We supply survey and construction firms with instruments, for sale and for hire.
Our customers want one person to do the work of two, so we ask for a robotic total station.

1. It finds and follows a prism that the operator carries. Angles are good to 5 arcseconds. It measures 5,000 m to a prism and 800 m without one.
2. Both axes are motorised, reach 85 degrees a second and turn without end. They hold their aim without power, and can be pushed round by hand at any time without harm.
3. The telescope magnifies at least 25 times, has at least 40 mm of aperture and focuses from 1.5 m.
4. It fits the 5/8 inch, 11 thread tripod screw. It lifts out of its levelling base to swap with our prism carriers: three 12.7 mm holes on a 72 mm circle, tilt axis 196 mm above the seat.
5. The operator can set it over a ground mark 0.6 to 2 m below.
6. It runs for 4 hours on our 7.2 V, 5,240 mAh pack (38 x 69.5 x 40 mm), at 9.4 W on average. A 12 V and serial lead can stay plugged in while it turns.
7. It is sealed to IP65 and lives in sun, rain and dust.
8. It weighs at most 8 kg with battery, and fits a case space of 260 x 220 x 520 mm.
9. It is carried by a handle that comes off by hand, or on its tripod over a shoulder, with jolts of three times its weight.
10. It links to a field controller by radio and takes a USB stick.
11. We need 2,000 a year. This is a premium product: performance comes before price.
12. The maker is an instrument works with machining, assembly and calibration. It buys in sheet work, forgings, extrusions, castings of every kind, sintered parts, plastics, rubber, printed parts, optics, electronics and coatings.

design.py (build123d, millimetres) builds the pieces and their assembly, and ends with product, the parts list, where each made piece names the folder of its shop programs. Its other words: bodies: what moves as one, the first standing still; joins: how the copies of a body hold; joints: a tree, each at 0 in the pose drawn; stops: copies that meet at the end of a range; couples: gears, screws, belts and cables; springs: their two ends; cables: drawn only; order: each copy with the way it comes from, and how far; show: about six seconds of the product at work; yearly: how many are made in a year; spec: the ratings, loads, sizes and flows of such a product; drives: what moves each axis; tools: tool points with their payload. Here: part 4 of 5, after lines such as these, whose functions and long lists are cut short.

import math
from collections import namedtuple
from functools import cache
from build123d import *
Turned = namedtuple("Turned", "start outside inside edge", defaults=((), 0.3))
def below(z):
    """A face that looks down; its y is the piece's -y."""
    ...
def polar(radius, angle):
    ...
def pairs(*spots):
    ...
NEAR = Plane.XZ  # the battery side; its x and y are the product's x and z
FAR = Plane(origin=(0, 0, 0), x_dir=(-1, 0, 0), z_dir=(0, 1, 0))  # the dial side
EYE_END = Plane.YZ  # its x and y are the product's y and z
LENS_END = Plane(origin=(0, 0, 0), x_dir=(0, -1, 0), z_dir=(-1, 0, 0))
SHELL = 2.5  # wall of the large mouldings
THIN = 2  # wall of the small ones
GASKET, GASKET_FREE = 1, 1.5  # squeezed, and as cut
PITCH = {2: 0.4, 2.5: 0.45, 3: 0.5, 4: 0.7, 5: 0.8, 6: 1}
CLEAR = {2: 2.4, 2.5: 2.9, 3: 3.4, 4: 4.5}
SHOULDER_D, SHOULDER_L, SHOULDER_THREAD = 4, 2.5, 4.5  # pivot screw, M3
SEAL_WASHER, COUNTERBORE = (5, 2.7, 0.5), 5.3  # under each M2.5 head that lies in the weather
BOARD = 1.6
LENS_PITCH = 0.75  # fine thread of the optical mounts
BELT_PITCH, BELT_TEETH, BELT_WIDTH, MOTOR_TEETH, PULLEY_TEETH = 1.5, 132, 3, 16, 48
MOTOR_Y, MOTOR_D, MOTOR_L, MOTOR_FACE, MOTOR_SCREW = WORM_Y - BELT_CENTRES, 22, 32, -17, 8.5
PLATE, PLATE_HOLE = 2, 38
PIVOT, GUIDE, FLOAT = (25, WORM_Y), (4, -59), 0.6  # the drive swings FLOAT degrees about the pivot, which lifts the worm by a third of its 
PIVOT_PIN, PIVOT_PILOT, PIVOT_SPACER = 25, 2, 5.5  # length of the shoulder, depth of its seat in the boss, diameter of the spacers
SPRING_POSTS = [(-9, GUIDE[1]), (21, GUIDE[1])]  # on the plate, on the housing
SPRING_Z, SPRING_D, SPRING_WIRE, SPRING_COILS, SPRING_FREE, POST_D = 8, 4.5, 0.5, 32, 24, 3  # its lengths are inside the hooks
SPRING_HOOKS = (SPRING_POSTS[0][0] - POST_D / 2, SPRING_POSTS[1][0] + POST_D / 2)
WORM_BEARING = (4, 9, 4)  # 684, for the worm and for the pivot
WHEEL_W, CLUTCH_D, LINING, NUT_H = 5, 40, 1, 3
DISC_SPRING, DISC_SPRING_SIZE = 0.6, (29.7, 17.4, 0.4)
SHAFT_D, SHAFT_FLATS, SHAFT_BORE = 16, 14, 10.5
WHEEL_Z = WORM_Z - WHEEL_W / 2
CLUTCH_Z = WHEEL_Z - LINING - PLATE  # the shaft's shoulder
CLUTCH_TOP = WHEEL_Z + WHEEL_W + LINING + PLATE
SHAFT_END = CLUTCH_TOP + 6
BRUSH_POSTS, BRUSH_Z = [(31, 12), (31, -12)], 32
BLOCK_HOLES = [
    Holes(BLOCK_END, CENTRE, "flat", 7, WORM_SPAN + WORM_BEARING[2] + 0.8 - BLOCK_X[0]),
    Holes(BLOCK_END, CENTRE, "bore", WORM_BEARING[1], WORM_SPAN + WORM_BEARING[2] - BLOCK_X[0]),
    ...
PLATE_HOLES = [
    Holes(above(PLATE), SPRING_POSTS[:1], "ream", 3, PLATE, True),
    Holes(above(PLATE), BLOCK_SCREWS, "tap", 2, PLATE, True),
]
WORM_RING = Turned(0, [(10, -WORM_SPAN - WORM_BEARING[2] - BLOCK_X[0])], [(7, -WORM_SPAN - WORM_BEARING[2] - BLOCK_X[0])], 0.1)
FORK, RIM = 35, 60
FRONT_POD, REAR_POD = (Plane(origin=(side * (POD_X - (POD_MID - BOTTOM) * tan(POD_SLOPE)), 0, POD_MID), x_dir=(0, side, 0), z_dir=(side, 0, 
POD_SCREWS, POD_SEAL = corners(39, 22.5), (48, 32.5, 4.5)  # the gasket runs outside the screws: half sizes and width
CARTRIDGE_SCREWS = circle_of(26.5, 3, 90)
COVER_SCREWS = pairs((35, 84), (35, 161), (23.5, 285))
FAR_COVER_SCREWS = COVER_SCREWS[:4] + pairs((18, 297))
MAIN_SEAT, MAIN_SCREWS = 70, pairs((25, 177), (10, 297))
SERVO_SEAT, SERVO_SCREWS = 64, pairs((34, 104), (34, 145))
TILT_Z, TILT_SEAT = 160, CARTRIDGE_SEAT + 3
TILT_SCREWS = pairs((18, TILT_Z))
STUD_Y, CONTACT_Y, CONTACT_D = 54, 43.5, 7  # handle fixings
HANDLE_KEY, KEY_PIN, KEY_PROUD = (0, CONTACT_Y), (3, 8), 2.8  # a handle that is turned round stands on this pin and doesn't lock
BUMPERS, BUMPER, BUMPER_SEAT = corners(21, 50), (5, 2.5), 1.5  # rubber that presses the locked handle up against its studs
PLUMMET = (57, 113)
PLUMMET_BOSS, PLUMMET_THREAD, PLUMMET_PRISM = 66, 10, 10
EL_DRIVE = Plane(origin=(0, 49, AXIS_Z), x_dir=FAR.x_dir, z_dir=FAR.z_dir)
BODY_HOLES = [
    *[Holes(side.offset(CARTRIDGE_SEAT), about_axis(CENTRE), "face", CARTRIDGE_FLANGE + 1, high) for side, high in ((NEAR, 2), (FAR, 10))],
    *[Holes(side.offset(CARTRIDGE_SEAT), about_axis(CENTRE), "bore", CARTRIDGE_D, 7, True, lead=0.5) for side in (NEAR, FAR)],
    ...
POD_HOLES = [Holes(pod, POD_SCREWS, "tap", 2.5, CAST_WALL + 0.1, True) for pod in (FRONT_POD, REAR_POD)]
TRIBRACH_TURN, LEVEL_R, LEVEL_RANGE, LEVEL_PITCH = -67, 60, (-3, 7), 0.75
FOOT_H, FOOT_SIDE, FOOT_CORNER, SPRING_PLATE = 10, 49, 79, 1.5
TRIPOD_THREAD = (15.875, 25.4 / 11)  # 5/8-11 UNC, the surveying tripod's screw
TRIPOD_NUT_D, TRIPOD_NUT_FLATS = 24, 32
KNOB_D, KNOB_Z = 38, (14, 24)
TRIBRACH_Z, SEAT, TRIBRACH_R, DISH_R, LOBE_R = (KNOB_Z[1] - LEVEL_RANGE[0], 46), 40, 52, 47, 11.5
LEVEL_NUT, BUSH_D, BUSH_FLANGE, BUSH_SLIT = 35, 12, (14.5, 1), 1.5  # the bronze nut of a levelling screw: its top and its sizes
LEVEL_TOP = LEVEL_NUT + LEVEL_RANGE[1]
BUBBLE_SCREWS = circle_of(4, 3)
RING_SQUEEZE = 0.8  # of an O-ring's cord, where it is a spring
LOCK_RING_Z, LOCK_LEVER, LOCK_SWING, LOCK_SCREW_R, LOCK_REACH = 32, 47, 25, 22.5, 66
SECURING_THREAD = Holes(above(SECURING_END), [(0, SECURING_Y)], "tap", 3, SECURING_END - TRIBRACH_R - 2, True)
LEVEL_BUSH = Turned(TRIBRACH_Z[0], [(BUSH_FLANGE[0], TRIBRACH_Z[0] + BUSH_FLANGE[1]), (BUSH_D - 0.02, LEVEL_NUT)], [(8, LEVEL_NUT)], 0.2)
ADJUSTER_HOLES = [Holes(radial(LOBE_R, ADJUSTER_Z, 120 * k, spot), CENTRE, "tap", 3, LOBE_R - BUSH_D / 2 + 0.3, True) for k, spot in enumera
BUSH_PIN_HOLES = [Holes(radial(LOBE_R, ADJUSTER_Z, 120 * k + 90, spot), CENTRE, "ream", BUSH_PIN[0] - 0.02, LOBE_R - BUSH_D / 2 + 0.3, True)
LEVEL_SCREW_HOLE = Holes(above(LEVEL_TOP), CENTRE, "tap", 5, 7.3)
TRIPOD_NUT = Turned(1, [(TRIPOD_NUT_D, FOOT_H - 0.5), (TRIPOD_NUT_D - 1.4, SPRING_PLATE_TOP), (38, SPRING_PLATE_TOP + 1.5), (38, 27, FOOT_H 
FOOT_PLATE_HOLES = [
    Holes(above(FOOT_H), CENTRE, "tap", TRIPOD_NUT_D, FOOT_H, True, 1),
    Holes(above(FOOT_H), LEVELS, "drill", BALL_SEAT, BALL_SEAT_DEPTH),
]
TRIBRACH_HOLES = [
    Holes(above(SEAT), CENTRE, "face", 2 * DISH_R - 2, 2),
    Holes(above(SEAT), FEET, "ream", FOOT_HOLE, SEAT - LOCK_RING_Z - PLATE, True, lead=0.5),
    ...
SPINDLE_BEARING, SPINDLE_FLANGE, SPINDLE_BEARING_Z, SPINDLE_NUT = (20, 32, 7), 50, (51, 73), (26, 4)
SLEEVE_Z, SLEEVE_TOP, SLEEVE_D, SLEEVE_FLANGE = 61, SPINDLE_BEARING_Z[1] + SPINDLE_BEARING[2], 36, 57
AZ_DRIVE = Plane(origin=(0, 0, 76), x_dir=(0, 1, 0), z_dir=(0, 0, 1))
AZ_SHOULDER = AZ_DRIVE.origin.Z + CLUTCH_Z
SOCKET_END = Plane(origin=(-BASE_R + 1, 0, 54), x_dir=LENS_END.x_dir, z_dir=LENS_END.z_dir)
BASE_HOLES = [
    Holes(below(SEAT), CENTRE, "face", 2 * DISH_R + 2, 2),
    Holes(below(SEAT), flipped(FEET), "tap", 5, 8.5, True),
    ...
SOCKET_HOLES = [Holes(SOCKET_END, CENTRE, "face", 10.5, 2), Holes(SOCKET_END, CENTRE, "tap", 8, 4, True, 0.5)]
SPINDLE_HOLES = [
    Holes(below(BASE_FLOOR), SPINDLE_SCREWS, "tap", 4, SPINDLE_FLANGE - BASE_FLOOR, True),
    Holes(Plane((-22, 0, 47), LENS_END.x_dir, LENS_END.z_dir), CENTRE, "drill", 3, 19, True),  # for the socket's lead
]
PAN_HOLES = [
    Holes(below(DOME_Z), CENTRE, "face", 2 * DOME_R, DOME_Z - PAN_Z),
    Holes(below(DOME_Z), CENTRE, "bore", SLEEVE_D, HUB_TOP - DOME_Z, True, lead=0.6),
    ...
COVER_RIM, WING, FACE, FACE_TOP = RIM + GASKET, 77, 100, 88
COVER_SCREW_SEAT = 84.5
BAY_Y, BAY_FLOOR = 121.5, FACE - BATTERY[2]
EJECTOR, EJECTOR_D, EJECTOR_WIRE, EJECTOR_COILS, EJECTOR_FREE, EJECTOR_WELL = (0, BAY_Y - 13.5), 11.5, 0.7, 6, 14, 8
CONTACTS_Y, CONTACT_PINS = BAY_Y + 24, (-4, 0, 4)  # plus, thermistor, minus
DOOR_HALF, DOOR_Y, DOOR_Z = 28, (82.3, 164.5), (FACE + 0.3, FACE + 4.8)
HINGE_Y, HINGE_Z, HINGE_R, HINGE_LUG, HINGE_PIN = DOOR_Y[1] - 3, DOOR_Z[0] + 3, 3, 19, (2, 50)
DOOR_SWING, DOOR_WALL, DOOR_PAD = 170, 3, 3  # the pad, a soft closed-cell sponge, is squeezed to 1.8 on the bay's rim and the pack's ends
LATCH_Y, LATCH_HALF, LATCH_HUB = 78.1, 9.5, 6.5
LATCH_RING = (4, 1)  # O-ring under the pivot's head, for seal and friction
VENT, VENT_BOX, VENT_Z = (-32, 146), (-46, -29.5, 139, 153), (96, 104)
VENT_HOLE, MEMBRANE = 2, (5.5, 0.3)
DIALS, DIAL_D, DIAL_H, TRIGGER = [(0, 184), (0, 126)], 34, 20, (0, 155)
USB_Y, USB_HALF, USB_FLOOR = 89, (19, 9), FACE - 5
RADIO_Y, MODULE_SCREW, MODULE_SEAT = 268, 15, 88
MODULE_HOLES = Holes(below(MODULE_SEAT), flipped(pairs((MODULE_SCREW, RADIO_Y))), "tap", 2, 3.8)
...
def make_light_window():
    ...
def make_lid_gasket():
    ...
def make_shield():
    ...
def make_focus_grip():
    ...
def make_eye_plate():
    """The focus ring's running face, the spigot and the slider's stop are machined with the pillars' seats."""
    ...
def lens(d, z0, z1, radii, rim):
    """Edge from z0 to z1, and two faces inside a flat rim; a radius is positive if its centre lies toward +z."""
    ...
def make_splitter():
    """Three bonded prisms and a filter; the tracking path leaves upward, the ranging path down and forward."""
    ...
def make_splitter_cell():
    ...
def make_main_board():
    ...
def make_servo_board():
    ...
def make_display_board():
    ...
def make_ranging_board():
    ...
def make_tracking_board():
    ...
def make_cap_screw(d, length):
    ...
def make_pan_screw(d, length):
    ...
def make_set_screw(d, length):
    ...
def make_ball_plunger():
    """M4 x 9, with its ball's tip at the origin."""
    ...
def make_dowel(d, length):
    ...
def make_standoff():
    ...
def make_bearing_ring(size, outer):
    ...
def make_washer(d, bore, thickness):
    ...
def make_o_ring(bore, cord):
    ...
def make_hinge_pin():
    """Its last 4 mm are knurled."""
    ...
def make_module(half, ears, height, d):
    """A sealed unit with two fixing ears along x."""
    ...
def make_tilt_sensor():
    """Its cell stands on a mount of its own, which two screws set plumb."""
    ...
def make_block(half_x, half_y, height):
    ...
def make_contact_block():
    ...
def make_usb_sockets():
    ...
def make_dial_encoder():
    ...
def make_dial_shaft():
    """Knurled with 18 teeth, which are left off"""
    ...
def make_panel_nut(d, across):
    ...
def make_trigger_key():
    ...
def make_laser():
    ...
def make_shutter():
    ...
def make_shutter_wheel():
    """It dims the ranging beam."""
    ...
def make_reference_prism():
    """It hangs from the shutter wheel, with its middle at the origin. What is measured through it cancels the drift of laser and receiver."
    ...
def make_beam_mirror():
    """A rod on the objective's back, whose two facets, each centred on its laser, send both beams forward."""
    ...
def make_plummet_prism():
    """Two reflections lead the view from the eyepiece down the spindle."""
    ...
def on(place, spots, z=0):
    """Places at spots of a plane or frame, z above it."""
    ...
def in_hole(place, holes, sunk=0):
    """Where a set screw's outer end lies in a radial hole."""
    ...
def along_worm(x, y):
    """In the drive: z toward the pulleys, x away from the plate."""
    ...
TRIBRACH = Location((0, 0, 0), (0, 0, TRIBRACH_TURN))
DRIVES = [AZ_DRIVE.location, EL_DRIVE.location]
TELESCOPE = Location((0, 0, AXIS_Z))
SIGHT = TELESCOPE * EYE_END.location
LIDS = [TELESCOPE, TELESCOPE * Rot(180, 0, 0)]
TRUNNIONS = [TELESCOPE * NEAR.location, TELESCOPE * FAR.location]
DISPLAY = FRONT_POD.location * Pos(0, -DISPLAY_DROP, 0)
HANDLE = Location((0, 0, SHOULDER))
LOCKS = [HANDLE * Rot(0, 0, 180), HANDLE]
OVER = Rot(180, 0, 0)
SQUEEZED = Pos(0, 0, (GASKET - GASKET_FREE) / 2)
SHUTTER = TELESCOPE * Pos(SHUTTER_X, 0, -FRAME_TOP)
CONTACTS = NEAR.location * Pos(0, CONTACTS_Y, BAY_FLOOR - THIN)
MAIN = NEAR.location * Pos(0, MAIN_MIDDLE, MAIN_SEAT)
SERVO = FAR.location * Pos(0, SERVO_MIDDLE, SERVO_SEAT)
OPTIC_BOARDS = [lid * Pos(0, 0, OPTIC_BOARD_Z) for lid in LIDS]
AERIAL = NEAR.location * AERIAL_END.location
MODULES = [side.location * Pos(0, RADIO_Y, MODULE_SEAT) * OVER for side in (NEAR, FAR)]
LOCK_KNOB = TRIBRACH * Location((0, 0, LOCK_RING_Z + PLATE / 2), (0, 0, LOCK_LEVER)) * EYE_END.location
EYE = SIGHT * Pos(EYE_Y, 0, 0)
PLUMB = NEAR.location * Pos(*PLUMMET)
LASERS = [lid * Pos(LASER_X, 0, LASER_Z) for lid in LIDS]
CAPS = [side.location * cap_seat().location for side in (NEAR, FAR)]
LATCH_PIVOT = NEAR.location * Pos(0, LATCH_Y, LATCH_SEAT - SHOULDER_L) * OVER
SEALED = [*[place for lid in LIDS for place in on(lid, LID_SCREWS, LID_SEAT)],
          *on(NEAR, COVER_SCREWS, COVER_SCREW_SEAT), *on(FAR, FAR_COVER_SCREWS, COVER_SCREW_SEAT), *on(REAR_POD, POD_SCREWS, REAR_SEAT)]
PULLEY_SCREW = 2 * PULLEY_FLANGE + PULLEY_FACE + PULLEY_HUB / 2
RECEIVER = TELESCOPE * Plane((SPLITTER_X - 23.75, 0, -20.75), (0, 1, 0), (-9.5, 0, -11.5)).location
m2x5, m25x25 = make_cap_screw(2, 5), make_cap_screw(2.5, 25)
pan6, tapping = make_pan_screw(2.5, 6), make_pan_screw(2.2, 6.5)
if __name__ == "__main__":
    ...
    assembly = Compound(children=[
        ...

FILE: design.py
        *[drive * along_worm(MOTOR_FACE, MOTOR_Y) * make_motor_rotor() for drive in DRIVES],  # Motor rotor
        *[drive * along_worm(MOTOR_FACE - PLATE, MOTOR_Y + y) * m2x5 for drive in DRIVES for y in (MOTOR_SCREW, -MOTOR_SCREW)],  # Motor screw
        *[place * make_spring_post() for drive in DRIVES for place in on(drive, SPRING_POSTS, PLATE)],  # Spring post
        *[drive * Pos(SPRING_HOOKS[0], GUIDE[1], SPRING_Z) * Rot(0, 90, 0) * make_mesh_spring() for drive in DRIVES],  # Mesh spring
        *[drive * Pos(0, 0, WHEEL_Z) * make_worm_wheel() for drive in DRIVES],  # Worm wheel
        *[drive * Pos(0, 0, z) * Rot(0, 0, flats) * make_clutch_disc() for drive, flats in zip(DRIVES, (TRIBRACH_TURN - 90, 0)) for z in (CLUTCH_Z, CLUTCH_TOP - PLATE)],  # Clutch disc
        *[drive * Pos(0, 0, WHEEL_Z - LINING) * make_washer(CLUTCH_D, SHAFT_D + 0.2, LINING) for drive in DRIVES],  # Friction washer
        *[drive * Pos(0, 0, WHEEL_Z + WHEEL_W) * make_washer(CLUTCH_D, SHAFT_D + 0.2, LINING) for drive in DRIVES],  # Slip washer
        *[drive * Pos(0, 0, CLUTCH_TOP + z) * make_disc_spring() for drive in DRIVES for z in (0, DISC_SPRING_SIZE[2])],  # Clutch spring
        *[place * make_ring_nut() for place in (*[drive * Pos(0, 0, CLUTCH_TOP + DISC_SPRING + DISC_SPRING_SIZE[2]) for drive in DRIVES], TRUNNIONS[0] * Pos(0, 0, HUB_END))],  # Ring nut
        *[drive * Pos(0, 0, SHAFT_END) * make_slip_ring() for drive in DRIVES],  # Slip ring
        *[drive * Pos(0, 0, BRUSH_Z) * make_brush() for drive in DRIVES],  # Brush
        *[place * make_standoff() for drive in DRIVES for place in on(drive, BRUSH_POSTS, PLATE)],  # Brush post
        *[place * pan6 for drive in DRIVES for place in on(drive, BRUSH_POSTS, BRUSH_Z + BOARD)],  # Brush screw
        Location() * make_body(),  # Body-1
        TRUNNIONS[0] * make_encoder_stub(),  # Encoder stub-1
        TRUNNIONS[1] * make_drive_stub(),  # Drive stub-1
        *[place * make_cap_screw(3, 8) for side in TRUNNIONS for place in on(side, STUB_SCREWS, STUB_FLANGE - STUB_HOLES[1].depth)],  # Stub screw
        *[side * make_bearing_cartridge() for side in TRUNNIONS],  # Bearing cartridge
        *[place * make_cap_screw(2.5, 8) for side in TRUNNIONS for place in on(side, CARTRIDGE_SCREWS, CARTRIDGE_TOP)],  # Cartridge screw
        *[side * Pos(0, 0, AXLE_BEARING_Y) * make_bearing_ring(AXLE_BEARING, False) for side in TRUNNIONS],  # Axle bearing inner
        *[side * Pos(0, 0, AXLE_BEARING_Y) * make_bearing_ring(AXLE_BEARING, True) for side in TRUNNIONS],  # Axle bearing outer
        TRUNNIONS[0] * Pos(0, 0, AXLE_BEARING_END) * tube(31.8, 27, 0, PRELOAD),  # Bearing shim-1
        TRUNNIONS[1] * Pos(0, 0, AXLE_BEARING_END) * tube(31.6, 26.4, 0, PRELOAD),  # Preload spring-1
        *[side * Pos(0, 0, FORK) * make_lip_seal() for side in TRUNNIONS],  # Lip seal
        TRUNNIONS[0] * make_disc_hub(),  # Disc hub-1
        TELESCOPE * make_optical_frame(),  # Optical frame-1
        SIGHT * make_objective_cell(),  # Objective cell-1
        SIGHT * tube(CELL_FLANGE, CELL_D + 0.1, CELL_SEAT - CELL_SHIM, CELL_SEAT),  # Objective shim-1
        TELESCOPE * Pos(FRONT_WALL - 4, 0, CELL_D / 2 + 7.99) * make_set_screw(3, 8),  # Cell screw-1
        SIGHT * lens(OBJECTIVE_D - 0.05, *LENS_X[:2], SINGLET_R, 2.2),  # Front lens-1
        SIGHT * make_lens_spacer(),  # Lens spacer-1
        SIGHT * lens(OBJECTIVE_D - 0.05, *LENS_X[2:], DOUBLET_R, 2.2),  # Objective doublet-1
        SIGHT * make_lens_ring(),  # Lens ring-1
        TELESCOPE * make_beam_mirror(),  # Beam mirror-1
        SIGHT * make_splitter_cell(),  # Splitter cell-1
        TELESCOPE * make_splitter(),  # Splitter prism-1
        TELESCOPE * Pos(SPLITTER_X - 19, 0, SPLITTER[1] / 2) * make_block(7, 8, 7),  # Image sensor-1
        RECEIVER * turned(Turned(0, [(10, 8)])),  # Ranging receiver-1
        SIGHT * make_focus_slider(),  # Focus slider-1
        TELESCOPE * Pos(PLUNGER_X, 0, FOCUS_SLIDER.outside[0][0] / 2) * make_ball_plunger(),  # Slider plunger-1
        SIGHT * lens(17.9, *FOCUS_LENS, FOCUS_LENS_R, 1.6),  # Focus lens-1
        SIGHT * make_focus_ring(),  # Focus ring-1
        SIGHT * make_focus_grip(),  # Focus grip-1
        *[SIGHT * Pos(0, 0, x) * make_o_ring(*FOCUS_SEAL) for x in (RING_SEAT + FOCUS_GLAND / 2, RING_END - FOCUS_GLAND / 2)],  # Focus seal
        *[place * tube(PILLAR_D - 0.02, 2.6, RING_SEAT - PILLAR_SEATS[0], RING_END + PILLAR_SEATS[1]) for place in on(SIGHT, PILLARS)],  # Pillar
        SIGHT * make_eye_plate(),  # Eye plate-1
        *[place * m25x25 for place in on(SIGHT, PILLARS, EYE_PLATE + SEAL_WASHER[2])],  # Eye plate screw
        *[place * make_washer(*SEAL_WASHER) for place in on(SIGHT, PILLARS, EYE_PLATE)],  # Eye plate washer
        EYE * make_reticle_cell(),  # Reticle cell-1
        *[in_hole(SIGHT, holes, 0.1) * make_set_screw(2, 4) for holes in RETICLE_HOLES],  # Reticle screw
        in_hole(EYE, EYE_STOP_HOLE) * make_set_screw(2, 3),  # Eyepiece stop-1
        SIGHT * Pos(EYE_Y / 2, 0, RING_END - RETICLE[1] - PRISM_L) * make_block(8.7, 4.5, PRISM_L),  # Erecting prism-1
        EYE * make_eyepiece(),  # Eyepiece-1
        EYE * Pos(0, 0, EYE_SEAL[1] + FINE_GROOVE / 2) * make_o_ring(EYE_SEAL[0], FINE_CORD),  # Eyepiece seal-1
        EYE * make_eyecup(),  # Eyecup-1
        EYE * Pos(0, 0, RING_END - RETICLE[1]) * plain(disc(RETICLE[0]), RETICLE[1]),  # Reticle-1
        EYE * lens(11.9, *EYE_LENS, (0, -6.7), 2),  # Eye lens-1
        *[lid * Pos(0, 0, FRAME_TOP) * make_shield() for lid in LIDS],  # Shield
        LASERS[0] * make_laser(),  # Tracking laser-1
        LASERS[1] * make_laser(),  # Ranging laser-1
        *[place * Pos(0, 0, -LASER_RING[1] * RING_SQUEEZE / 2) * make_o_ring(*LASER_RING) for place in LASERS],  # Laser ring
        *[place * m2x5 for laser in LASERS for place in on(laser, LASER_SCREWS, LASER_FLANGE)],  # Laser screw
        TELESCOPE * Pos(0, 0, -FRAME_TOP) * plain(panel(LASER_X - 2, LASER_X + 2, -COUPLER_Y[1], -COUPLER_Y[0]), FRAME_TOP + REFERENCE_Z + 2),  # Reference coupler-1
        SHUTTER * make_shutter(),  # Beam shutter-1
        SHUTTER * make_shutter_wheel(),  # Shutter wheel-1
        TELESCOPE * Pos(2 * SHUTTER_X - LASER_X, 0, REFERENCE_Z) * make_reference_prism(),  # Reference prism-1
        *[place * tube(5, 2.7, 0, SPACER) for lid in LIDS for place in on(lid, SHIELD_SCREWS, FRAME_TOP + SHIELD)],  # Board spacer
        OPTIC_BOARDS[0] * make_tracking_board(),  # Tracking board-1
        OPTIC_BOARDS[1] * make_ranging_board(),  # Ranging board-1
        *[place * make_pan_screw(2.5, 10) for board in OPTIC_BOARDS for place in on(board, SHIELD_SCREWS, BOARD)],  # Shield screw
        *[lid * Pos(0, 0, FRAME_TOP) * SQUEEZED * make_lid_gasket() for lid in LIDS],  # Lid gasket
        LIDS[0] * make_upper_lid(),  # Upper lid-1
        LIDS[1] * make_lower_lid(),  # Lower lid-1
        *[place * m25x25 for lid in LIDS for place in on(lid, LID_SCREWS, LID_SEAT + SEAL_WASHER[2])],  # Lid screw
        TELESCOPE * Pos(0, 0, FRAME_TOP + SHIELD) * plain(panel(*GUIDE_LIGHT_X, -5, 5), 19.8),  # Guide light-1
        TELESCOPE * GUIDE_LIGHT_HOLE.plane.location * Pos(0, 0, -THIN - 0.2) * make_light_window(),  # Light window-1
        Location((0, 0, PLUMMET[1])) * make_plummet_prism(),  # Plummet prism-1
        PLUMB * make_plummet_tube(),  # Plummet tube-1
        PLUMB * Pos(0, 0, PLUMMET_BOSS) * make_washer(*PLUMMET_SHIM),  # Plummet shim-1
        PLUMB * make_plummet_slide(),  # Plummet slide-1
        PLUMB * Pos(0, 0, PLUMMET_SLIDE.start) * lens(4.95, 0.1, 1.9, (34, -34), 0.3),  # Plummet objective-1
        PLUMB * Pos(0, 0, PLUMMET_RING_Y) * make_o_ring(*PLUMMET_RING),  # Plummet ring-1
        PLUMB * make_plummet_cell(),  # Plummet cell-1

        PLUMB * Pos(0, 0, PLUMMET_CELL_Y[1] - PLUMMET_RETICLE[1]) * plain(disc(PLUMMET_RETICLE[0]), PLUMMET_RETICLE[1]),  # Plummet reticle-1
        *[in_hole(PLUMB, holes, PLUMMET_SHIFT) * make_set_screw(2, PLUMMET_SCREW_L) for holes in PLUMMET_RETICLE_HOLES],  # Plummet centring screw
        PLUMB * make_plummet_focus_ring(),  # Plummet focus ring-1
        PLUMB * tube(PLUMMET_NECK[0] + 2, PLUMMET_NECK[0] - 0.4, *PLUMMET_SLEEVE),  # Plummet sleeve-1
        in_hole(PLUMB, PLUMMET_PIN_HOLE, PLUMMET_NECK[0] / 2 - PLUMMET_PIN_R - 6) * make_set_screw(2, 6),  # Plummet pin-1
        PLUMB * Pos(0, 0, PLUMMET_SEALS[0][1] + FINE_GROOVE / 2) * make_o_ring(PLUMMET_SEALS[0][0], FINE_CORD),  # Plummet focus seal-1
        PLUMB * make_plummet_eyepiece(),  # Plummet eyepiece-1
        PLUMB * Pos(0, 0, PLUMMET_SEALS[1][1] + FINE_GROOVE / 2) * make_o_ring(PLUMMET_SEALS[1][0], FINE_CORD),  # Plummet eye seal-1
        in_hole(PLUMB, PLUMMET_STOP_HOLE, 0.95) * make_set_screw(2, 5),  # Plummet stop-1
        PLUMB * lens(7, 101.9, 105.1, (0, -6), 0.5),  # Plummet lens-1
        FAR.location * Pos(0, TILT_Z, TILT_SEAT) * make_tilt_sensor(),  # Tilt sensor-1
        *[place * make_cap_screw(2.5, 6) for place in on(FAR, TILT_SCREWS, TILT_SEAT + THIN)],  # Tilt screw
        MAIN * make_main_board(),  # Main board-1
        SERVO * make_servo_board(),  # Servo board-1
        *[place * pan6 for place in on(NEAR, MAIN_SCREWS, MAIN_SEAT + BOARD) + on(FAR, SERVO_SCREWS, SERVO_SEAT + BOARD)],  # Board screw
        NEAR.location * Pos(0, 0, RIM) * SQUEEZED * make_battery_cover_gasket(),  # Battery cover gasket-1
        FAR.location * Pos(0, 0, RIM) * SQUEEZED * make_dial_cover_gasket(),  # Dial cover gasket-1
        NEAR.location * make_battery_cover(),  # Battery cover-1
        FAR.location * make_dial_cover(),  # Dial cover-1
        *[place * Pos(0, 0, SEAL_WASHER[2]) * m25x25 for place in on(NEAR, COVER_SCREWS, COVER_SCREW_SEAT) + on(FAR, FAR_COVER_SCREWS, COVER_SCREW_SEAT)],  # Cover screw
        *[place * make_washer(*SEAL_WASHER) for place in SEALED],  # Sealing washer
        *[place * make_axis_cap() for place in CAPS],  # Axis cap
        CAPS[1] * Pos(0, FLAT_AERIAL_Y, 0) * OVER * make_block(*FLAT_AERIAL),  # Telematics aerial-1
        MODULES[0] * make_module((11, 10), MODULE_SCREW, 4, CLEAR[2]),  # Radio-1
        MODULES[1] * make_module((11, 10), MODULE_SCREW, 4, CLEAR[2]),  # Telematics module-1
        *[place * m2x5 for module in MODULES for place in on(module, pairs((MODULE_SCREW, 0)), THIN)],  # Module screw
        AERIAL * make_aerial_jack(),  # Aerial jack-1
        AERIAL * make_aerial(),  # Aerial-1
        NEAR.location * make_vent_cap(),  # Vent cap-1
        NEAR.location * Pos(*VENT, FACE - SHELL - MEMBRANE[1]) * plain(disc(MEMBRANE[0]), MEMBRANE[1]),  # Vent membrane-1
        CONTACTS * make_contact_block(),  # Battery contacts-1
        *[CONTACTS * Pos(x, 0, THIN - 7) * make_dowel(2, 7) for x in CONTACT_PINS],  # Spring contact
        NEAR.location * Pos(0, 0, BAY_FLOOR) * make_battery(),  # Battery-1
        NEAR.location * Pos(*EJECTOR, BAY_FLOOR - EJECTOR_WELL) * make_eject_spring(),  # Eject spring-1
        NEAR.location * make_battery_door(),  # Battery door-1
        NEAR.location * Pos(0, 0, DOOR_Z[1] - DOOR_WALL - DOOR_PAD) * make_door_pad(),  # Door pad-1
        NEAR.location * HINGE_LINE.location * Pos(0, 0, -HINGE_PIN[1] / 2) * make_hinge_pin(),  # Hinge pin-1
        NEAR.location * Pos(0, LATCH_Y, 0) * make_door_latch(),  # Door latch-1
        LATCH_PIVOT * Pos(0, 0, -LATCH_RING[1] * RING_SQUEEZE / 2) * make_o_ring(*LATCH_RING),  # Latch ring-1
        FAR.location * make_usb_door(),  # USB door-1
        FAR.location * Pos(0, USB_Y, USB_FLOOR - SHELL) * make_usb_sockets(),  # USB sockets-1
        *[place * make_dial_encoder() for place in on(FAR, DIALS, FACE - SHELL)],  # Dial encoder
        *[place * make_dial_shaft() for place in on(FAR, DIALS, FACE - SHELL)],  # Dial shaft
        *[place * make_panel_nut(7, 10) for place in on(FAR, DIALS, FACE)],  # Dial nut
        *[place * make_jog_dial() for place in on(FAR, DIALS, FACE + 0.5)],  # Jog dial
        FAR.location * Pos(*TRIGGER, FACE) * make_trigger_key(),  # Trigger key-1
        FAR.location * Pos(*TRIGGER, FACE - SHELL - 2) * make_panel_nut(12, 15),  # Trigger nut-1
        *[pod.location * make_pod_gasket() for pod in (FRONT_POD, REAR_POD)],  # Pod gasket
        REAR_POD.location * make_rear_cover(),  # Rear cover-1
        DISPLAY * make_display_tray(),  # Display tray-1
        *[place * pan6 for pod in (FRONT_POD, REAR_POD) for place in on(pod, POD_SCREWS, GASKET + THIN)],  # Pod screw
        DISPLAY * Pos(0, 0, DISPLAY_SPLIT - GASKET) * SQUEEZED * make_display_gasket(),  # Display gasket-1
        DISPLAY * make_display_bezel(),  # Display bezel-1
        DISPLAY * make_keypad(),  # Keypad-1
        DISPLAY * Pos(0, 0, DISPLAY_FACE - THIN - LCD[2]) * make_screen(),  # Touch screen-1
        DISPLAY * Pos(0, 0, DISPLAY_BOARD_Z) * make_display_board(),  # Display board-1
        *[place * OVER * tapping for place in on(DISPLAY, DISPLAY_BOARD_SCREWS, DISPLAY_BOARD_Z)],  # Display board screw
        *[place * make_washer(*BEZEL_WASHER) for place in on(DISPLAY, DISPLAY_SCREWS, BEZEL_SEAT)],  # Bezel washer
        *[place * make_pan_screw(2, 8) for place in on(DISPLAY, DISPLAY_SCREWS, BEZEL_SEAT + BEZEL_WASHER[2])],  # Bezel screw
        *[place * make_handle_stud() for place in on(HANDLE, [(0, -STUD_Y), (0, STUD_Y)])],  # Handle stud
        HANDLE * Pos(*HANDLE_KEY, KEY_PROUD - KEY_PIN[1]) * make_dowel(*KEY_PIN),  # Handle key-1
        *[place * plain(disc(BUMPER[0]), BUMPER[1]) for place in on(HANDLE, BUMPERS, -BUMPER_SEAT)],  # Handle bumper
        HANDLE * Pos(0, -CONTACT_Y, -7) * turned(Turned(0, [(CONTACT_D - 0.05, 7), (4, 7 + HANDLE_GAP)])),  # Handle pins-1
        HANDLE * Pos(0, -CONTACT_Y, HANDLE_GAP) * turned(Turned(0, [(CONTACT_D - 0.05, SHELL)])),  # Handle pads-1
        HANDLE * make_handle_cap(),  # Handle cap-1
        HANDLE * make_handle_front(),  # Handle front-1
        HANDLE * make_handle_rear(),  # Handle rear-1
        *[place * make_cap_screw(2.5, 10) for place in on(HANDLE * EYE_END.location, HANDLE_SCREWS, 3)],  # Handle screw
        *[place * make_pan_screw(2.9, 9.5) for place in on(HANDLE * below(GRIP_TOP).location, CAP_SCREWS)],  # Cap screw
        *[side * make_handle_lock() for side in LOCKS],  # Handle lock
        *[side * FAR.location * Pos(0, LOCK_SPRING_Z, LOCK_SPRING_Y[0]) * make_lock_spring() for side in LOCKS],  # Lock spring
        HANDLE * LENS_END.location * Pos(0, 0, DETECTOR_X) * make_detector_window(),  # Detector window-1
        HANDLE * LENS_END.location * Pos(-sum(DETECTOR_Y) / 2, sum(DETECTOR_Z) / 2, DETECTOR_X - THIN - 8) * make_block(7, 17, 8),  # Beam detector-1
    ])


YELLOW, GREY, BLACK = "#e6b32a", "#8c8c88", "#26272a"
UP, DOWN, WORLD = (0, 0, 1), (0, 0, -1), Location()
AZ, EL = DRIVES


def point(place, *xyz):
    return [round(v, 3) for v in (Location(place) * Pos(*xyz)).position]


def way(place, *xyz):
    return [round(b - a, 3) for a, b in zip(point(place, 0, 0, 0), point(place, *xyz))]


def copies(name, first, last=None):
    """Copies 1 to first, or first to last."""
    return [f"{name}-{n}" for n in (range(first, last + 1) if last else range(1, first + 1))]


def thread(male, d, pitch, z0, z1, spot=(0, 0)):
    return {"male": male, "d": d, "pitch": pitch, "from": [*spot, z0], "to": [*spot, z1]}


def tapped(*sets):
    return [{"male": False, "d": h.d, "pitch": pitch_of(h), "from": point(h.plane, *spot, 0), "to": point(h.plane, *spot, -h.depth)} for h in sets if h.kind == "tap" for spot in h.spots]


def made(material, finish, *threads):
    return {"material": material, "finish": finish, **({"threads": list(threads)} if threads else {})}


def bought(name, material, finish, grams, *threads):
    return {"bought": name, "grams": grams, **made(material, finish, *threads)}


DIE_CAST, ALUMINIUM, BRASS, STAINLESS, SHEET, FOAM = "aluminium A380", "aluminium 6061-T6", "brass C360", "stainless steel 303", "stainless steel 304", "foam"
MADE = {
    "Foot plate": made(DIE_CAST, f"{BLACK} paint", *tapped(*FOOT_PLATE_HOLES)),
    "Spring plate": made("stainless spring steel 301", "blackened steel"),
    "Tripod nut": made(BRASS, "brass", thread(True, TRIPOD_NUT_D, 1, TRIPOD_NUT.start, FOOT_H - 0.5), thread(False, *TRIPOD_THREAD, TRIPOD_NUT.start, FOOT_H + 5)),
    "Levelling screw": made(STAINLESS, "stainless steel", thread(True, 8, LEVEL_PITCH, KNOB_Z[1] + 1.2, LEVEL_TOP), *tapped(LEVEL_SCREW_HOLE)),
    "Levelling knob": made("PA6", f"{BLACK} plastic"),
    "Levelling bush": made("phosphor bronze", "bronze", thread(False, 8, LEVEL_PITCH, LEVEL_BUSH.start, LEVEL_NUT)),
    "Tribrach plate": made(DIE_CAST, f"{BLACK} paint", *tapped(*TRIBRACH_HOLES, *ADJUSTER_HOLES)),
    "Lock ring": made(SHEET, "stainless steel"),
    "Lock knob": made("ASA", f"{BLACK} plastic", *tapped(SECURING_THREAD)),
    "Base": made(DIE_CAST, f"{BLACK} paint", *tapped(*BASE_HOLES, *SOCKET_HOLES)),
    "Base foot": made(STAINLESS, "stainless steel", thread(True, 5, PITCH[5], SEAT + 1.5, SEAT + 8)),
    "Spindle": made("alloy steel 42CrMo4", "ground steel", thread(True, SHAFT_D, 1, AZ_DRIVE.origin.Z + CLUTCH_TOP - 1, AZ_DRIVE.origin.Z + SHAFT_END),
                    thread(True, SPINDLE_BEARING[0], 1, SLEEVE_TOP + 0.5, AZ_SHOULDER), *tapped(*SPINDLE_HOLES)),
    "Sleeve": made("alloy steel 42CrMo4", "ground steel"),
    "Floor pan": made(DIE_CAST, f"{BLACK} paint", *tapped(*PAN_HOLES)),
    "Pan gasket": made(FOAM, "black foam"),
    "Drive plate": made(SHEET, "stainless steel", *tapped(*PLATE_HOLES)),
    "Worm block": made(ALUMINIUM, "aluminium", *tapped(*BLOCK_HOLES)),
    "Worm": made("alloy steel 42CrMo4", "ground steel"),
    "Worm ring": made(BRASS, "brass", thread(True, 10, 0.5, 0, WORM_RING.outside[0][1])),
    "Worm wheel": made("phosphor bronze", "bronze"),
    "Clutch disc": made(SHEET, "stainless steel"),
    "Spring post": made(BRASS, "brass"),
    "Mesh spring": made(SHEET, "stainless steel"),
    "Body": made(DIE_CAST, f"{GREY} paint", *tapped(*BODY_HOLES, *POD_HOLES)),
    "Encoder stub": made(STAINLESS, "stainless steel", thread(True, SHAFT_D, 1, HUB_END - 0.5, HUB_END + 5)),
    "Drive stub": made(STAINLESS, "stainless steel", thread(True, SHAFT_D, 1, EL_DRIVE.origin.Y + CLUTCH_TOP - 1, EL_DRIVE.origin.Y + SHAFT_END)),
    "Bearing cartridge": made(STAINLESS, "stainless steel"),
    "Lip seal": made("rubber NBR", "black rubber"),
    "Disc hub": made(STAINLESS, "stainless steel"),
    "Optical frame": made(DIE_CAST, f"{YELLOW} paint", *tapped(*FRAME_HOLES)),
    "Objective cell": made(BRASS, "black paint", thread(False, OBJECTIVE_D + 1, LENS_PITCH, LENS_X[3] - 0.5, CELL_END)),
    "Lens spacer": made(ALUMINIUM, "black anodised aluminium"),
    "Lens ring": made(ALUMINIUM, "black anodised aluminium", thread(True, OBJECTIVE_D + 1, LENS_PITCH, LENS_X[3], LENS_X[3] + 4)),
    "Focus slider": made(BRASS, "brass", thread(True, SLIDER_THREAD, FOCUS_PITCH, *SLIDER_X)),
    "Focus ring": made(ALUMINIUM, "black anodised aluminium", thread(False, SLIDER_THREAD, FOCUS_PITCH, FOCUS_RING.inside[0][1], FOCUS_RING.inside[1][1])),
    "Focus grip": made("rubber EPDM", "#3a3c40 rubber"),
    "Eye plate": made(DIE_CAST, f"{BLACK} paint", *tapped(*RETICLE_HOLES)),
    "Reticle cell": made(BRASS, "black paint", thread(False, EYE_THREAD, LENS_PITCH, RETICLE_CELL.inside[-2][1], RETICLE_CELL.inside[-1][1]), *tapped(EYE_STOP_HOLE)),
    "Eyepiece": made(ALUMINIUM, "black anodised aluminium", thread(True, EYE_THREAD, LENS_PITCH, EYEPIECE.outside[3][1], EYEPIECE.outside[4][1])),
    "Eyecup": made("rubber EPDM", f"{BLACK} rubber"),
    "Shield": made(SHEET, "stainless steel", *tapped(LASER_HOLES)),
    "Lid gasket": made(FOAM, f"{YELLOW} foam"),
    "Upper lid": made("ASA", f"{YELLOW} plastic"),
    "Lower lid": made("ASA", f"{YELLOW} plastic"),
    "Light window": made("acrylic", "clear"),
    "Plummet tube": made(ALUMINIUM, "black anodised aluminium", thread(True, PLUMMET_THREAD, LENS_PITCH, RIM - 3, PLUMMET_BOSS - 1.2),
                         thread(True, PLUMMET_EYE_THREAD, LENS_PITCH, PLUMMET_TUBE.outside[-4][1], PLUMMET_TUBE.outside[-3][1]), *tapped(*PLUMMET_RETICLE_HOLES)),
    "Plummet slide": made(BRASS, "brass"),
    "Plummet focus ring": made(ALUMINIUM, "black anodised aluminium", *tapped(PLUMMET_PIN_HOLE)),
    "Plummet eyepiece": made(ALUMINIUM, "black anodised aluminium", thread(False, PLUMMET_EYE_THREAD, LENS_PITCH, PLUMMET_EYEPIECE.inside[0][1], PLUMMET_EYEPIECE.inside[1][1]), *tapped(PLUMMET_STOP_HOLE)),
    **{f"{name} board": made("FR4", "green circuit board") for name in ("Main", "Servo", "Display", "Ranging", "Tracking")},
    "Battery cover gasket": made(FOAM, f"{GREY} foam"),
    "Dial cover gasket": made(FOAM, f"{GREY} foam"),
    "Battery cover": made(DIE_CAST, f"{YELLOW} paint", *tapped(AERIAL_HOLE, MODULE_HOLES)),
    "Dial cover": made(DIE_CAST, f"{YELLOW} paint", *tapped(MODULE_HOLES)),
    "Eject spring": made(SHEET, "stainless steel"),
    "Axis cap": made("ASA", "#1c2656 plastic"),
    "Vent cap": made("rubber EPDM", f"{BLACK} rubber"),
    "Battery door": made("ASA", f"{YELLOW} plastic"),
    "Door pad": made(FOAM, "black foam"),
    "Door latch": made(DIE_CAST, "#3a3c40 paint", *tapped(LATCH_THREAD)),
    "USB door": made("rubber EPDM", f"{GREY} rubber"),
    "Jog dial": made("ASA", f"{BLACK} plastic"),
    "Pod gasket": made(FOAM, "black foam"),
    "Rear cover": made(DIE_CAST, f"{YELLOW} paint"),
    "Display tray": made(DIE_CAST, "#55565a paint", *tapped(TRAY_HOLES)),
    "Display gasket": made(FOAM, "black foam"),
    "Display bezel": made("ASA", "#77787c plastic"),
    "Keypad": made("silicone", "#3a3c40 rubber"),
    "Handle stud": made(STAINLESS, "stainless steel", thread(True, 4, PITCH[4], STUD.start, -1.2)),
    "Handle cap": made("ASA", f"{YELLOW} plastic"),
    "Handle front": made(DIE_CAST, f"{GREY} paint"),
    "Handle rear": made(DIE_CAST, f"{YELLOW} paint", *tapped(HANDLE_THREADS)),
    "Handle lock": made("acetal (POM)", "#6c6c6c plastic"),
    "Lock spring": made(SHEET, "stainless steel"),
    "Detector window": made("acrylic", "#3a3430 plastic"),
    "Splitter cell": made(ALUMINIUM, "black anodised aluminium"),
    "Plummet cell": made(ALUMINIUM, "black anodised aluminium"),
}
# Screws are stainless A2 and go in with thread lock, which their names and the joins leave unsaid
STANDARD = {
    "Stop screw": "ISO7380 M5x6", "Spindle screw": "ISO10642 M4x8", "Pan screw": "ISO10642 M4x12", "Cell screw": "ISO4026 M3x8",
    "Cartridge screw": "ISO4762 M2.5x8", "Shield screw": "ISO7045 M2.5x10", "Cap screw": "TAPPING 2.9x9.5", "Display board screw": "TAPPING 2.2x6.5",
    "Block screw": "ISO4762 M2x6", "Tilt screw": "ISO4762 M2.5x6", "Sleeve screw": "ISO4762 M3x10", "Stub screw": "ISO4762 M3x8",
    "Level screw": "ISO4762 M2x8", "Bezel screw": "ISO7045 M2x8", "Handle screw": "ISO4762 M2.5x10",
    "Play adjuster": "ISO4026 M3x5", "Bush pin": "ISO2338 3x6", "Securing screw": "ISO4026 M3x12", "Reticle screw": "ISO4026 M2x4",
    "Plummet centring screw": "ISO4026 M2x2.5", "Plummet pin": "ISO4026 M2x6", "Plummet stop": "ISO4026 M2x5",
    "Bezel washer": "NYLON M2", "Latch ring": "ORING 4x1", "Plummet ring": "ORING 10x1.5", "Level ring": "ORING 11x1.5", "Laser ring": "ORING 8x1.5",
    "Eyepiece seal": "ORING 13.5x1", "Plummet focus seal": "ORING 10.5x1", "Plummet eye seal": "ORING 15x1",
    **dict.fromkeys(("Pulley screw", "Eyepiece stop"), "ISO4026 M2x3"),
    **dict.fromkeys(("Pan dowel", "Handle key"), "ISO2338 3x8"),
    **dict.fromkeys(("Head screw", "Motor screw", "Module screw", "Laser screw"), "ISO4762 M2x5"),
    **dict.fromkeys(("Eye plate screw", "Lid screw", "Cover screw"), "ISO4762 M2.5x25"),
    **dict.fromkeys(("Brush screw", "Board screw", "Pod screw"), "ISO7045 M2.5x6"),
    **dict.fromkeys(("Worm bearing inner", "Worm bearing outer", "Pivot bearing inner", "Pivot bearing outer"), "BEARING 684"),
    **dict.fromkeys(("Axle bearing inner", "Axle bearing outer"), "BEARING 6804"),
}
ANGULAR_BEARING, SERVO_MOTOR, JOG_ENCODER = "angular contact ball bearing 71804, 20 x 32 x 7, class P4, greased", "coreless DC servo motor 22 x 32 with encoder, 6 V 4 W, 10 mNm, 7800 rpm", "sealed rotary encoder 11 mm with panel gasket, 20 pulses, knurled shaft 20"
SHUTTER_MOTOR, CONTACT_BLOCK = "stepper motor 10 mm with graded filter wheel, 7.2 V 100 mA, 1 mNm", "sealed spring contact block, 3 poles, 3 A"
PULLEY_THREAD = [{"male": False, "d": 2, "pitch": PITCH[2], "from": [bore / 2, 0, PULLEY_SCREW], "to": [5, 0, PULLEY_SCREW]} for bore in (WORM_BEARING[0], 2)]
BOUGHT = {
    "Circular level": bought("circular level 14.5 x 8 in a cell with three M2 holes, 10 arcminutes", "glass", "#c8d8b0 plastic", 3, *[thread(False, 2, PITCH[2], 0, 4.5, spot) for spot in BUBBLE_SCREWS]),
    "Well cap": bought("hollow blanking cap for a 14 mm hole, EPDM", "rubber EPDM", "black rubber", 0.6),
    "Pivot screw": bought("precision shoulder screw 4 x 2.5, M3", SHEET, "stainless steel", 1, thread(True, 3, PITCH[3], -SHOULDER_L, -SHOULDER_L - SHOULDER_THREAD)),
    "Pivot pin": bought("precision shoulder screw 4 x 25, M3", SHEET, "stainless steel", 3.3, thread(True, 3, PITCH[3], -PIVOT_PIN, -PIVOT_PIN - SHOULDER_THREAD)),
    "Pivot washer": bought("bearing spacer 5.5 x 4.1 x 2", SHEET, "stainless steel", 0.17),
    "Pivot spacer": bought("bearing spacer 5.5 x 4.1 x 11.5", SHEET, "stainless steel", 0.96),
    "Base socket": bought("sealed panel socket for a right-angle plug, 6 poles, M8x0.5, 12 V 2 A", "brass", "nickel", 4, thread(True, 8, 0.5, 0, -4.5)),
    "Input fuse": bought("resettable fuse with leads, 30 V, holds 1.85 A", "PBT-GF30", "#c8a030 plastic", 0.4),
    "Plummet window": bought("plane glass window 12 x 1.5", "glass", "clear", 0.4),
    "Sealing washer": bought("polyamide washer DIN 433, 2.7 x 5 x 0.5", "PA6", "white plastic", 0.01),
    "Hinge pin": bought("stainless hinge pin 2 x 50, knurled at one end", STAINLESS, "stainless steel", 1.2),
    "Vent membrane": bought("self-adhesive vent, microporous film on polyester, 5.5 mm", "PET", "white plastic", 0.01),
    "Plummet reticle": bought("etched reticle, 5 x 1.5 mm", "glass", "clear", 0.07),
    "Plummet shim": bought("shim ring 10.1 x 13 x 0.5, graded", SHEET, "stainless steel", 0.2),
    "Plummet sleeve": bought("black silicone band, 19 inside, 1.2 thick, 5.4 wide", "silicone", "black rubber", 0.5),
    "Spindle bearing inner": bought(ANGULAR_BEARING, "bearing steel 100Cr6", "ground steel", 6),
    "Spindle bearing outer": bought(ANGULAR_BEARING, "bearing steel 100Cr6", "ground steel", 12),
    "Spindle nut": bought("slotted round bearing nut M20x1, 26 wide, 4 thick", "steel", "blackened steel", 6, thread(False, SPINDLE_BEARING[0], 1, 0, SPINDLE_NUT[1])),
    "Pan shim": bought("ground shim ring 4.1 x 8 x 0.5, graded", SHEET, "stainless steel", 0.15),
    "Wave washer": bought("wave spring washer 9 x 4.3 x 0.1, free height 1, 8 N as fitted", "stainless spring steel 301", "stainless steel", 0.05),
    "Grommet": bought("slit push-in grommet for a 7 mm hole, bore 3", "rubber", "black rubber", 0.2),
    "Code disc": bought("absolute code disc, chrome on glass, 82 x 56 x 2", "glass", "clear", 14),
    "Read head": bought("reflective read head with line sensor, 3.3 V 15 mA", "PBT-GF30", "black plastic", 3),
    "Worm pulley": bought("timing pulley 1.5GT, 48 teeth, 3 mm belt, bore 4", "aluminium", "aluminium", 6.3, PULLEY_THREAD[0]),
    "Motor pulley": bought("timing pulley 1.5GT, 16 teeth, 3 mm belt, bore 2", "aluminium", "aluminium", 1.4, PULLEY_THREAD[1]),
    "Belt": {**bought(f"timing belt 1.5GT, {BELT_WIDTH} wide, endless, {BELT_TEETH * BELT_PITCH:g} long, {BELT_TEETH} teeth", "rubber", "black rubber", 0.8), "flexible": True},
    "Motor": bought(SERVO_MOTOR, "steel", "nickel", 58, *[thread(False, 2, PITCH[2], 0, -4, (0, y)) for y in (MOTOR_SCREW, -MOTOR_SCREW)]),
    "Motor rotor": bought(SERVO_MOTOR, "steel", "bright steel", 10),
    "Friction washer": bought("clutch lining washer 40 x 16.2 x 1, friction 0.3", "phenolic laminate", "brown plastic", 1.5),
    "Slip washer": bought("PTFE thrust washer 40 x 16.2 x 1", "PTFE", "white plastic", 2.3),
    "Clutch spring": bought("ball bearing disc spring 29.7 x 17.4 x 0.4, free height 1.1, 83 N", "spring steel", "blackened steel", 1.4),
    "Ring nut": bought("slotted round panel nut M16x1, 20 wide, 3 thick, brass", "brass", "brass", 3.07, thread(False, SHAFT_D, 1, 0, NUT_H)),
    "Slip ring": bought("pancake slip ring, 6 gold rings, 24 V 2 A, bore 7.5", "FR4", "gold", 7),
    "Brush": bought("brush board for the pancake slip ring, 6 wipers, 24 V 2 A", "FR4", "green circuit board", 2.5),
    "Brush post": bought("male-female hexagon standoff M2.5 x 30 + 6, 5 across flats, brass", "brass", "brass", 5.4, thread(True, 2.5, PITCH[2.5], 0, -6), thread(False, 2.5, PITCH[2.5], BRUSH_Z - PLATE, BRUSH_Z - PLATE - 6)),
    "Bearing shim": bought("shim ring 27 x 31.8 x 0.6", "steel", "bright steel", 1),
    "Preload spring": bought("wave spring washer for a 32 mm bearing, 50 N", "spring steel", "blackened steel", 0.6),
    "Objective shim": bought("shim ring 54.1 x 58 x 1, graded, blackened", "brass", "black paint", 2.9),
    "Front lens": bought("coated plano-convex objective singlet, 50 mm, f 201", "glass", "clear", 23),

    "Objective doublet": bought("cemented achromat, 50 mm, f 203", "glass", "clear", 53),
    "Beam mirror": bought("rod mirror with two facets, 6 x 6", "glass", "clear", 1),
    "Splitter prism": bought("dichroic splitter prism, three bands", "glass", "clear", 53),
    "Image sensor": bought("CMOS camera module with 850 nm filter, 8-bit parallel, 3.3 V 60 mA", "FR4", "black plastic", 3),
    "Ranging receiver": bought("avalanche photodiode module with bias supply and mixer, 3.3 V 30 mA", "brass", "nickel", 3),
    "Reference prism": bought("right-angle mirror prism 3 x 3 x 3, aluminised hypotenuse", "glass", "clear", 0.03),
    "Reference coupler": bought("fibre coupler with a 3 mm lens on a post, with 1 mm plastic fibre", "PC", "black plastic", 0.3),
    "Focus lens": bought("negative achromat, 18 mm, f -22.8", "glass", "clear", 4),
    "Focus seal": bought("O-ring 50 x 1.5, silicone, 40 Shore A, greased", "silicone", "black rubber", 0.33),
    "Slider plunger": bought("ball plunger M4 x 9 with acetal ball and hexagon socket, 10 N", STAINLESS, "stainless steel", 0.7, thread(True, 4, PITCH[4], 0.5, 9.5)),
    "Pillar": bought("ground dowel sleeve 4 x 2.6 x 19", SHEET, "stainless steel", 1.1),
    "Eye plate washer": bought("copper sealing washer 2.7 x 5 x 0.5", "copper", "copper", 0.06),
    "Erecting prism": bought("Porro prism pair, 9 mm offset, 40 mm of glass path", "glass", "clear", 5),
    "Reticle": bought("etched reticle, 12 mm", "glass", "clear", 0.4),
    "Eye lens": bought("cemented eyepiece lens, 12 mm, f 12", "glass", "clear", 1),
    "Tracking laser": bought("flanged laser diode module with focusing lens, 850 nm, class 1, 3.3 V 50 mA", "brass", "brass", 9),
    "Ranging laser": bought("flanged laser diode module with focusing lens, 690 nm, class 3R, 3.3 V 80 mA", "brass", "brass", 9),
    "Beam shutter": bought(SHUTTER_MOTOR, "steel", "blackened steel", 5),
    "Shutter wheel": bought(SHUTTER_MOTOR, "glass", "#3a3430 plastic", 1.3),
    "Board spacer": bought("spacer sleeve 5 x 2.7 x 2.5", "brass", "brass", 0.3),
    "Guide light": bought("guide light module, red and green LED, 3.3 V 40 mA", "PC", "#3a3430 plastic", 2),
    "Plummet prism": bought("periscope prism 10 x 10 x 67", "glass", "clear", 14),
    "Plummet objective": bought("achromat, 5 mm, f 33", "glass", "clear", 0.12),
    "Plummet lens": bought("plummet eyepiece lens, 7 mm, f 11", "glass", "clear", 0.4),
    "Tilt sensor": bought("two-axis liquid tilt sensor on a levelling mount, 6 arcminutes, 3.3 V 20 mA", "aluminium", "black anodised aluminium", 25),
    "Radio": bought("class 1 Bluetooth module, 3.3 V 150 mA", "FR4", "nickel", 5),
    "Telematics module": bought("telematics module, 3.3 V 200 mA", "FR4", "nickel", 5),
    "Telematics aerial": bought("self-adhesive flexible aerial 30 x 10 with coaxial lead", "PET", "black plastic", 0.15),
    "Aerial jack": bought("2.4 GHz swivel whip aerial with sealed bulkhead jack", "brass", f"{GREY} plastic", 3, thread(True, 6, 0.5, 0, -6)),
    "Aerial": bought("2.4 GHz swivel whip aerial with sealed bulkhead jack", "TPE", "#c4c4c6 plastic", 18),
    "Battery contacts": bought(CONTACT_BLOCK, "PBT-GF30", "black plastic", 1.5),
    "Spring contact": bought(CONTACT_BLOCK, "brass", "gold", 0.15),
    "Battery": bought("lithium-ion battery pack 7.2 V 5240 mAh with protection and thermistor", "ABS", "black plastic", 195),
    "USB sockets": bought("sealed panel module with USB A and mini-B sockets, 8 poles, 5 V 0.5 A", "PBT-GF30", "black plastic", 8),
    "Dial encoder": bought(JOG_ENCODER, "zinc", "zinc", 3, thread(True, 7, 0.75, 0, 7)),
    "Dial shaft": bought(JOG_ENCODER, "aluminium", "aluminium", 1.5),
    "Dial nut": bought("panel nut M7x0.75", "brass", "nickel", 0.8, thread(False, 7, 0.75, 0, 2)),
    "Trigger key": bought("sealed trigger key 12 mm, momentary, 50 mA", SHEET, "stainless steel", 8, thread(True, 12, 0.75, 0, -10)),
    "Trigger nut": bought("panel nut M12x0.75", "brass", "nickel", 1.4, thread(False, 12, 0.75, 0, 2)),
    "Touch screen": bought("3.5 inch colour LCD with four-wire touch panel, 240 x 320, 3.3 V 150 mA", "glass", "#b9bab4 plastic", 42),
    "Handle pins": bought("sealed spring pin connector, 4 poles, 1 A", "PBT-GF30", "black plastic", 0.8),
    "Handle pads": bought("contact pad block, 4 poles, 1 A", "PBT-GF30", "black plastic", 0.3),
    "Handle bumper": bought("self-adhesive rubber bumper 5 x 2.5, 40 Shore A", "rubber EPDM", "black rubber", 0.06),
    "Beam detector": bought("potted fan beam detector with cylinder lens, 3.3 V 20 mA", "PC", "black plastic", 7),
}


def put(names, place=WORLD, toward=UP, travel=30, **more):
    """A step of the order; toward is the way that the pieces come from, in the frame of a place."""
    return {"put": [names] if isinstance(names, str) else names, "from": way(place, *toward), "travel": travel, **more}


def led(name, place, *moves, **more):
    """A step of several straight moves, from the piece's place outward."""
    return {"put": [name], "path": [way(place, *move) for move in moves], **more}


def group(name, first, *steps):
    return {"group": name, "steps": [{"put": [first]}, *steps]}


def sealed_steps(screw, first, last, washer, place, travel=45):
    """Screws, each on its sealing washer; washer is the first one's number."""
    return [put(copies("Sealing washer", washer, washer + last - first), place, UP, travel), put(copies(screw, first, last), place, UP, travel)]


def drive_steps(n, axis):
    drive, a, b, pulleys = DRIVES[n - 1], 2 * n - 1, 2 * n, (-1, 0, 0)
    return [
        group(f"{axis} plate", f"Drive plate-{n}",
              put(f"Spring post-{a}", drive), put([f"Motor-{n}", f"Motor rotor-{n}"], drive, (1, 0, 0), 50), put(copies("Motor screw", a, b), drive, pulleys),
              put(f"Motor pulley-{n}", drive, pulleys), put(f"Pulley screw-{b}", drive)),
        put(f"Spring post-{b}", drive, UP, 40),
        put(f"@{axis} plate", drive, UP, 50),
        put(f"Pivot screw-{n}", drive),
        *[put(name, drive) for name in (f"Clutch disc-{a}", f"Friction washer-{n}", f"Worm wheel-{n}", f"Slip washer-{n}", f"Clutch disc-{b}", f"Clutch spring-{a}", f"Clutch spring-{b}", f"Ring nut-{n}")],
        # Both bearings are pressed onto the worm by their inner rings; their outer rings then slide into the block
        group(f"{axis} worm shaft", f"Worm-{n}", *[put([f"Worm bearing inner-{k}", f"Worm bearing outer-{k}"], drive, end) for k, end in ((a, (1, 0, 0)), (b, pulleys))]),
        group(f"{axis} worm", f"Worm block-{n}",
              put([f"Pivot bearing inner-{a}", f"Pivot bearing outer-{a}"], drive, DOWN), put(f"Pivot spacer-{n}", drive), put([f"Pivot bearing inner-{b}", f"Pivot bearing outer-{b}"], drive),
              put(f"@{axis} worm shaft", drive, pulleys, 45), put(f"Worm ring-{n}", drive, pulleys), put(f"Worm pulley-{n}", drive, pulleys), put(f"Pulley screw-{a}", drive)),
        put(f"Pivot washer-{a}", drive), led(f"@{axis} worm", drive, (0, 1.5, 0), (0, 0, 40)),
        # The belt goes over the pulleys' flanges while the block is still loose and can be lifted toward the motor; the motor's slots only tension it
        {"put": [f"Belt-{n}"], "in_place": "wound"},
        put(f"Pivot washer-{b}", drive), put(f"Pivot pin-{n}", drive, UP, 40),
        # With the worm in mesh, a gauge between the two spring posts sets the plate in its guide slot while the block's screws are tightened
        put(copies("Block screw", a, b), drive),
        led(f"Mesh spring-{n}", drive, (0, -6, 0), (0, 0, 40)),
        put(f"Slip ring-{n}", drive), put(copies("Brush post", a, b), drive, UP, 40), put(f"Brush-{n}", drive), put(copies("Brush screw", a, b), drive),
    ]


def radial_steps(name, place, holes):
    return [put(f"{name}-{n}", in_hole(place, h), UP, 15) for n, h in enumerate(holes, 1)]


def lid_steps(n, over, board, *under):
    lid, four = LIDS[n - 1], (4 * n - 3, 4 * n)
    return [
        group(f"shield {n}", f"Shield-{n}", put(f"Laser ring-{n}", lid), put(over[0], lid), put(copies("Laser screw", 3 * n - 2, 3 * n), lid),
              *[put(name, lid) for name in over[1:]], *[put(name, lid, DOWN) for name in under]),
        put(f"@shield {n}", lid), put(copies("Board spacer", *four), lid), put(board, lid), put(copies("Shield screw", *four), lid), put(f"Lid gasket-{n}", lid),
    ]


def trunnion_steps(n, stub, spacer):
    side = TRUNNIONS[n - 1]
    return [
        put(stub, side, UP, 60), put(copies("Stub screw", 4 * n - 3, 4 * n), side, UP, 50),
        group(f"cartridge {n}", f"Bearing cartridge-{n}", put(spacer, side, DOWN), put([f"Axle bearing inner-{n}", f"Axle bearing outer-{n}"], side, DOWN), put(f"Lip seal-{n}", side, DOWN)),
        put(f"@cartridge {n}", side, UP, 50), put(copies("Cartridge screw", 3 * n - 2, 3 * n), side, UP, 40),
    ]


def names_in(steps):
    return [name for step in steps for name in (names_in(step["steps"]) if "group" in step else step["put"]) if name[0] != "@"]


LEVELLING = [
    {"put": ["Foot plate-1"]},
    *[group(f"screw {n}", f"Levelling screw-{n}", put(f"Levelling knob-{n}")) for n in (1, 2, 3)],
    group("levelling screws", "Spring plate-1", *[put(f"@screw {n}", TRIBRACH, (*polar(1, 120 * (n - 1)), 0)) for n in (1, 2, 3)]),
    put("@levelling screws"), put("Tripod nut-1"),
]
BASE_STEPS = [
    group("spindle", "Spindle-1", put("Plummet window-1", WORLD, DOWN)),
    group("base", "Base-1",
          put(copies("Base foot", 3), WORLD, DOWN), put("Base socket-1", TRIBRACH * SOCKET_END.location), put("@spindle"), put(copies("Spindle screw", 4), WORLD, DOWN),
          put("Input fuse-1"), put("Code disc-1", travel=60)),
]
TRIBRACH_STEPS = [
    group("tribrach", "Tribrach plate-1",
          put(copies("Levelling bush", 3), WORLD, DOWN), *radial_steps("Bush pin", TRIBRACH, BUSH_PIN_HOLES), *radial_steps("Play adjuster", TRIBRACH, ADJUSTER_HOLES),
          put("Level ring-1"), put("Circular level-1"), put(copies("Level screw", 3), WORLD, DOWN),
          put("@base"), put("Lock ring-1", WORLD, DOWN, turn={"at": [0, 0, 0], "axis": list(UP), "angle": LOCK_SWING}),
          put(copies("Wave washer", 3), WORLD, DOWN), put(copies("Pivot screw", 3, 5), WORLD, DOWN), put("Lock knob-1", LOCK_KNOB), put("Securing screw-1", LOCK_KNOB)),
    put("@tribrach"), put(copies("Stop screw", 3)), put(copies("Well cap", 3)),
]
PAN = [
    group("sleeve", "Sleeve-1", *[put([f"Spindle bearing inner-{n}", f"Spindle bearing outer-{n}"], WORLD, toward) for n, toward in ((1, DOWN), (2, UP))]),
    group("pan", "Floor pan-1", put("@sleeve", WORLD, DOWN), put(copies("Sleeve screw", 4), WORLD, DOWN), put(copies("Read head", 2), WORLD, DOWN), put(copies("Head screw", 4), WORLD, DOWN), put(copies("Grommet", 2)),
          put(copies("Pan dowel", 2))),
    put("@pan", travel=60), put("Spindle nut-1"), *drive_steps(1, "azimuth"), put("Pan gasket-1", travel=60), put(copies("Pan shim", 4)),
]
TELESCOPE_STEPS = [
    group("splitter", "Splitter cell-1", put("Splitter prism-1", SIGHT, DOWN)),
    group("objective", "Objective cell-1", *[put(name, SIGHT, UP, 40) for name in ("Front lens-1", "Lens spacer-1", "Objective doublet-1", "Lens ring-1", "Beam mirror-1", "Objective shim-1")]),
    group("slider", "Focus slider-1", put("Focus lens-1", SIGHT, UP, 45), put("Focus ring-1", SIGHT), put("Focus grip-1", SIGHT), put("Focus seal-1", SIGHT, DOWN, 40), put("Focus seal-2", SIGHT)),
    group("eyepiece", "Eyepiece-1", put("Eye lens-1", SIGHT, DOWN), put("Eyepiece seal-1", SIGHT, DOWN)),
    group("reticle cell", "Reticle cell-1", put("Reticle-1", SIGHT, DOWN), put("Erecting prism-1", SIGHT, DOWN), put("@eyepiece", SIGHT), *radial_steps("Eyepiece stop", EYE, [EYE_STOP_HOLE])),
    group("eye end", "Eye plate-1", put("@reticle cell", SIGHT, DOWN), *radial_steps("Reticle screw", SIGHT, RETICLE_HOLES), put("Eyecup-1", SIGHT)),
    {"group": "shutter", "steps": [{"put": ["Beam shutter-1", "Shutter wheel-1"]}, put("Reference prism-1", WORLD, DOWN)]},
    group("upper lid", "Upper lid-1", put("Light window-1", GUIDE_LIGHT_HOLE.plane)),
    group("telescope", "Optical frame-1",
          led("@splitter", TELESCOPE, (-4, 0, 0), (0, 0, 70)), put("@objective", SIGHT, DOWN, 50), put("Cell screw-1"),
          put("@slider", SIGHT, UP, 50), put("Slider plunger-1"), put(copies("Pillar", 2), SIGHT), put("@eye end", SIGHT), put(copies("Eye plate washer", 2), SIGHT), put(copies("Eye plate screw", 2), SIGHT, UP, 45),
          # With the crosshair set on a collimator, camera and receiver are slid on the splitter, 2 each way, until they see the same mark, and their adhesive is cured there by ultraviolet light
          put("Image sensor-1"), put("Ranging receiver-1", RECEIVER),
          *lid_steps(1, ["Tracking laser-1", "Guide light-1"], "Tracking board-1"), put("@upper lid"), *sealed_steps("Lid screw", 1, 4, 1, LIDS[0]),
          *lid_steps(2, ["Ranging laser-1"], "Ranging board-1", "Reference coupler-1", "@shutter"), put("Lower lid-1", LIDS[1]), *sealed_steps("Lid screw", 5, 8, 5, LIDS[1])),
]
HANDLE_STEPS = [
    {"put": ["Handle rear-1"]}, put("Beam detector-1", EYE_END), put("Detector window-1", LENS_END), put("Handle pads-1", EYE_END),
    put(copies("Handle lock", 2), EYE_END), put(copies("Lock spring", 2), EYE_END), put("Handle front-1", EYE_END), put(copies("Handle screw", 2), EYE_END),
    put("Handle cap-1", travel=85), put(copies("Cap screw", 2), WORLD, DOWN),
]
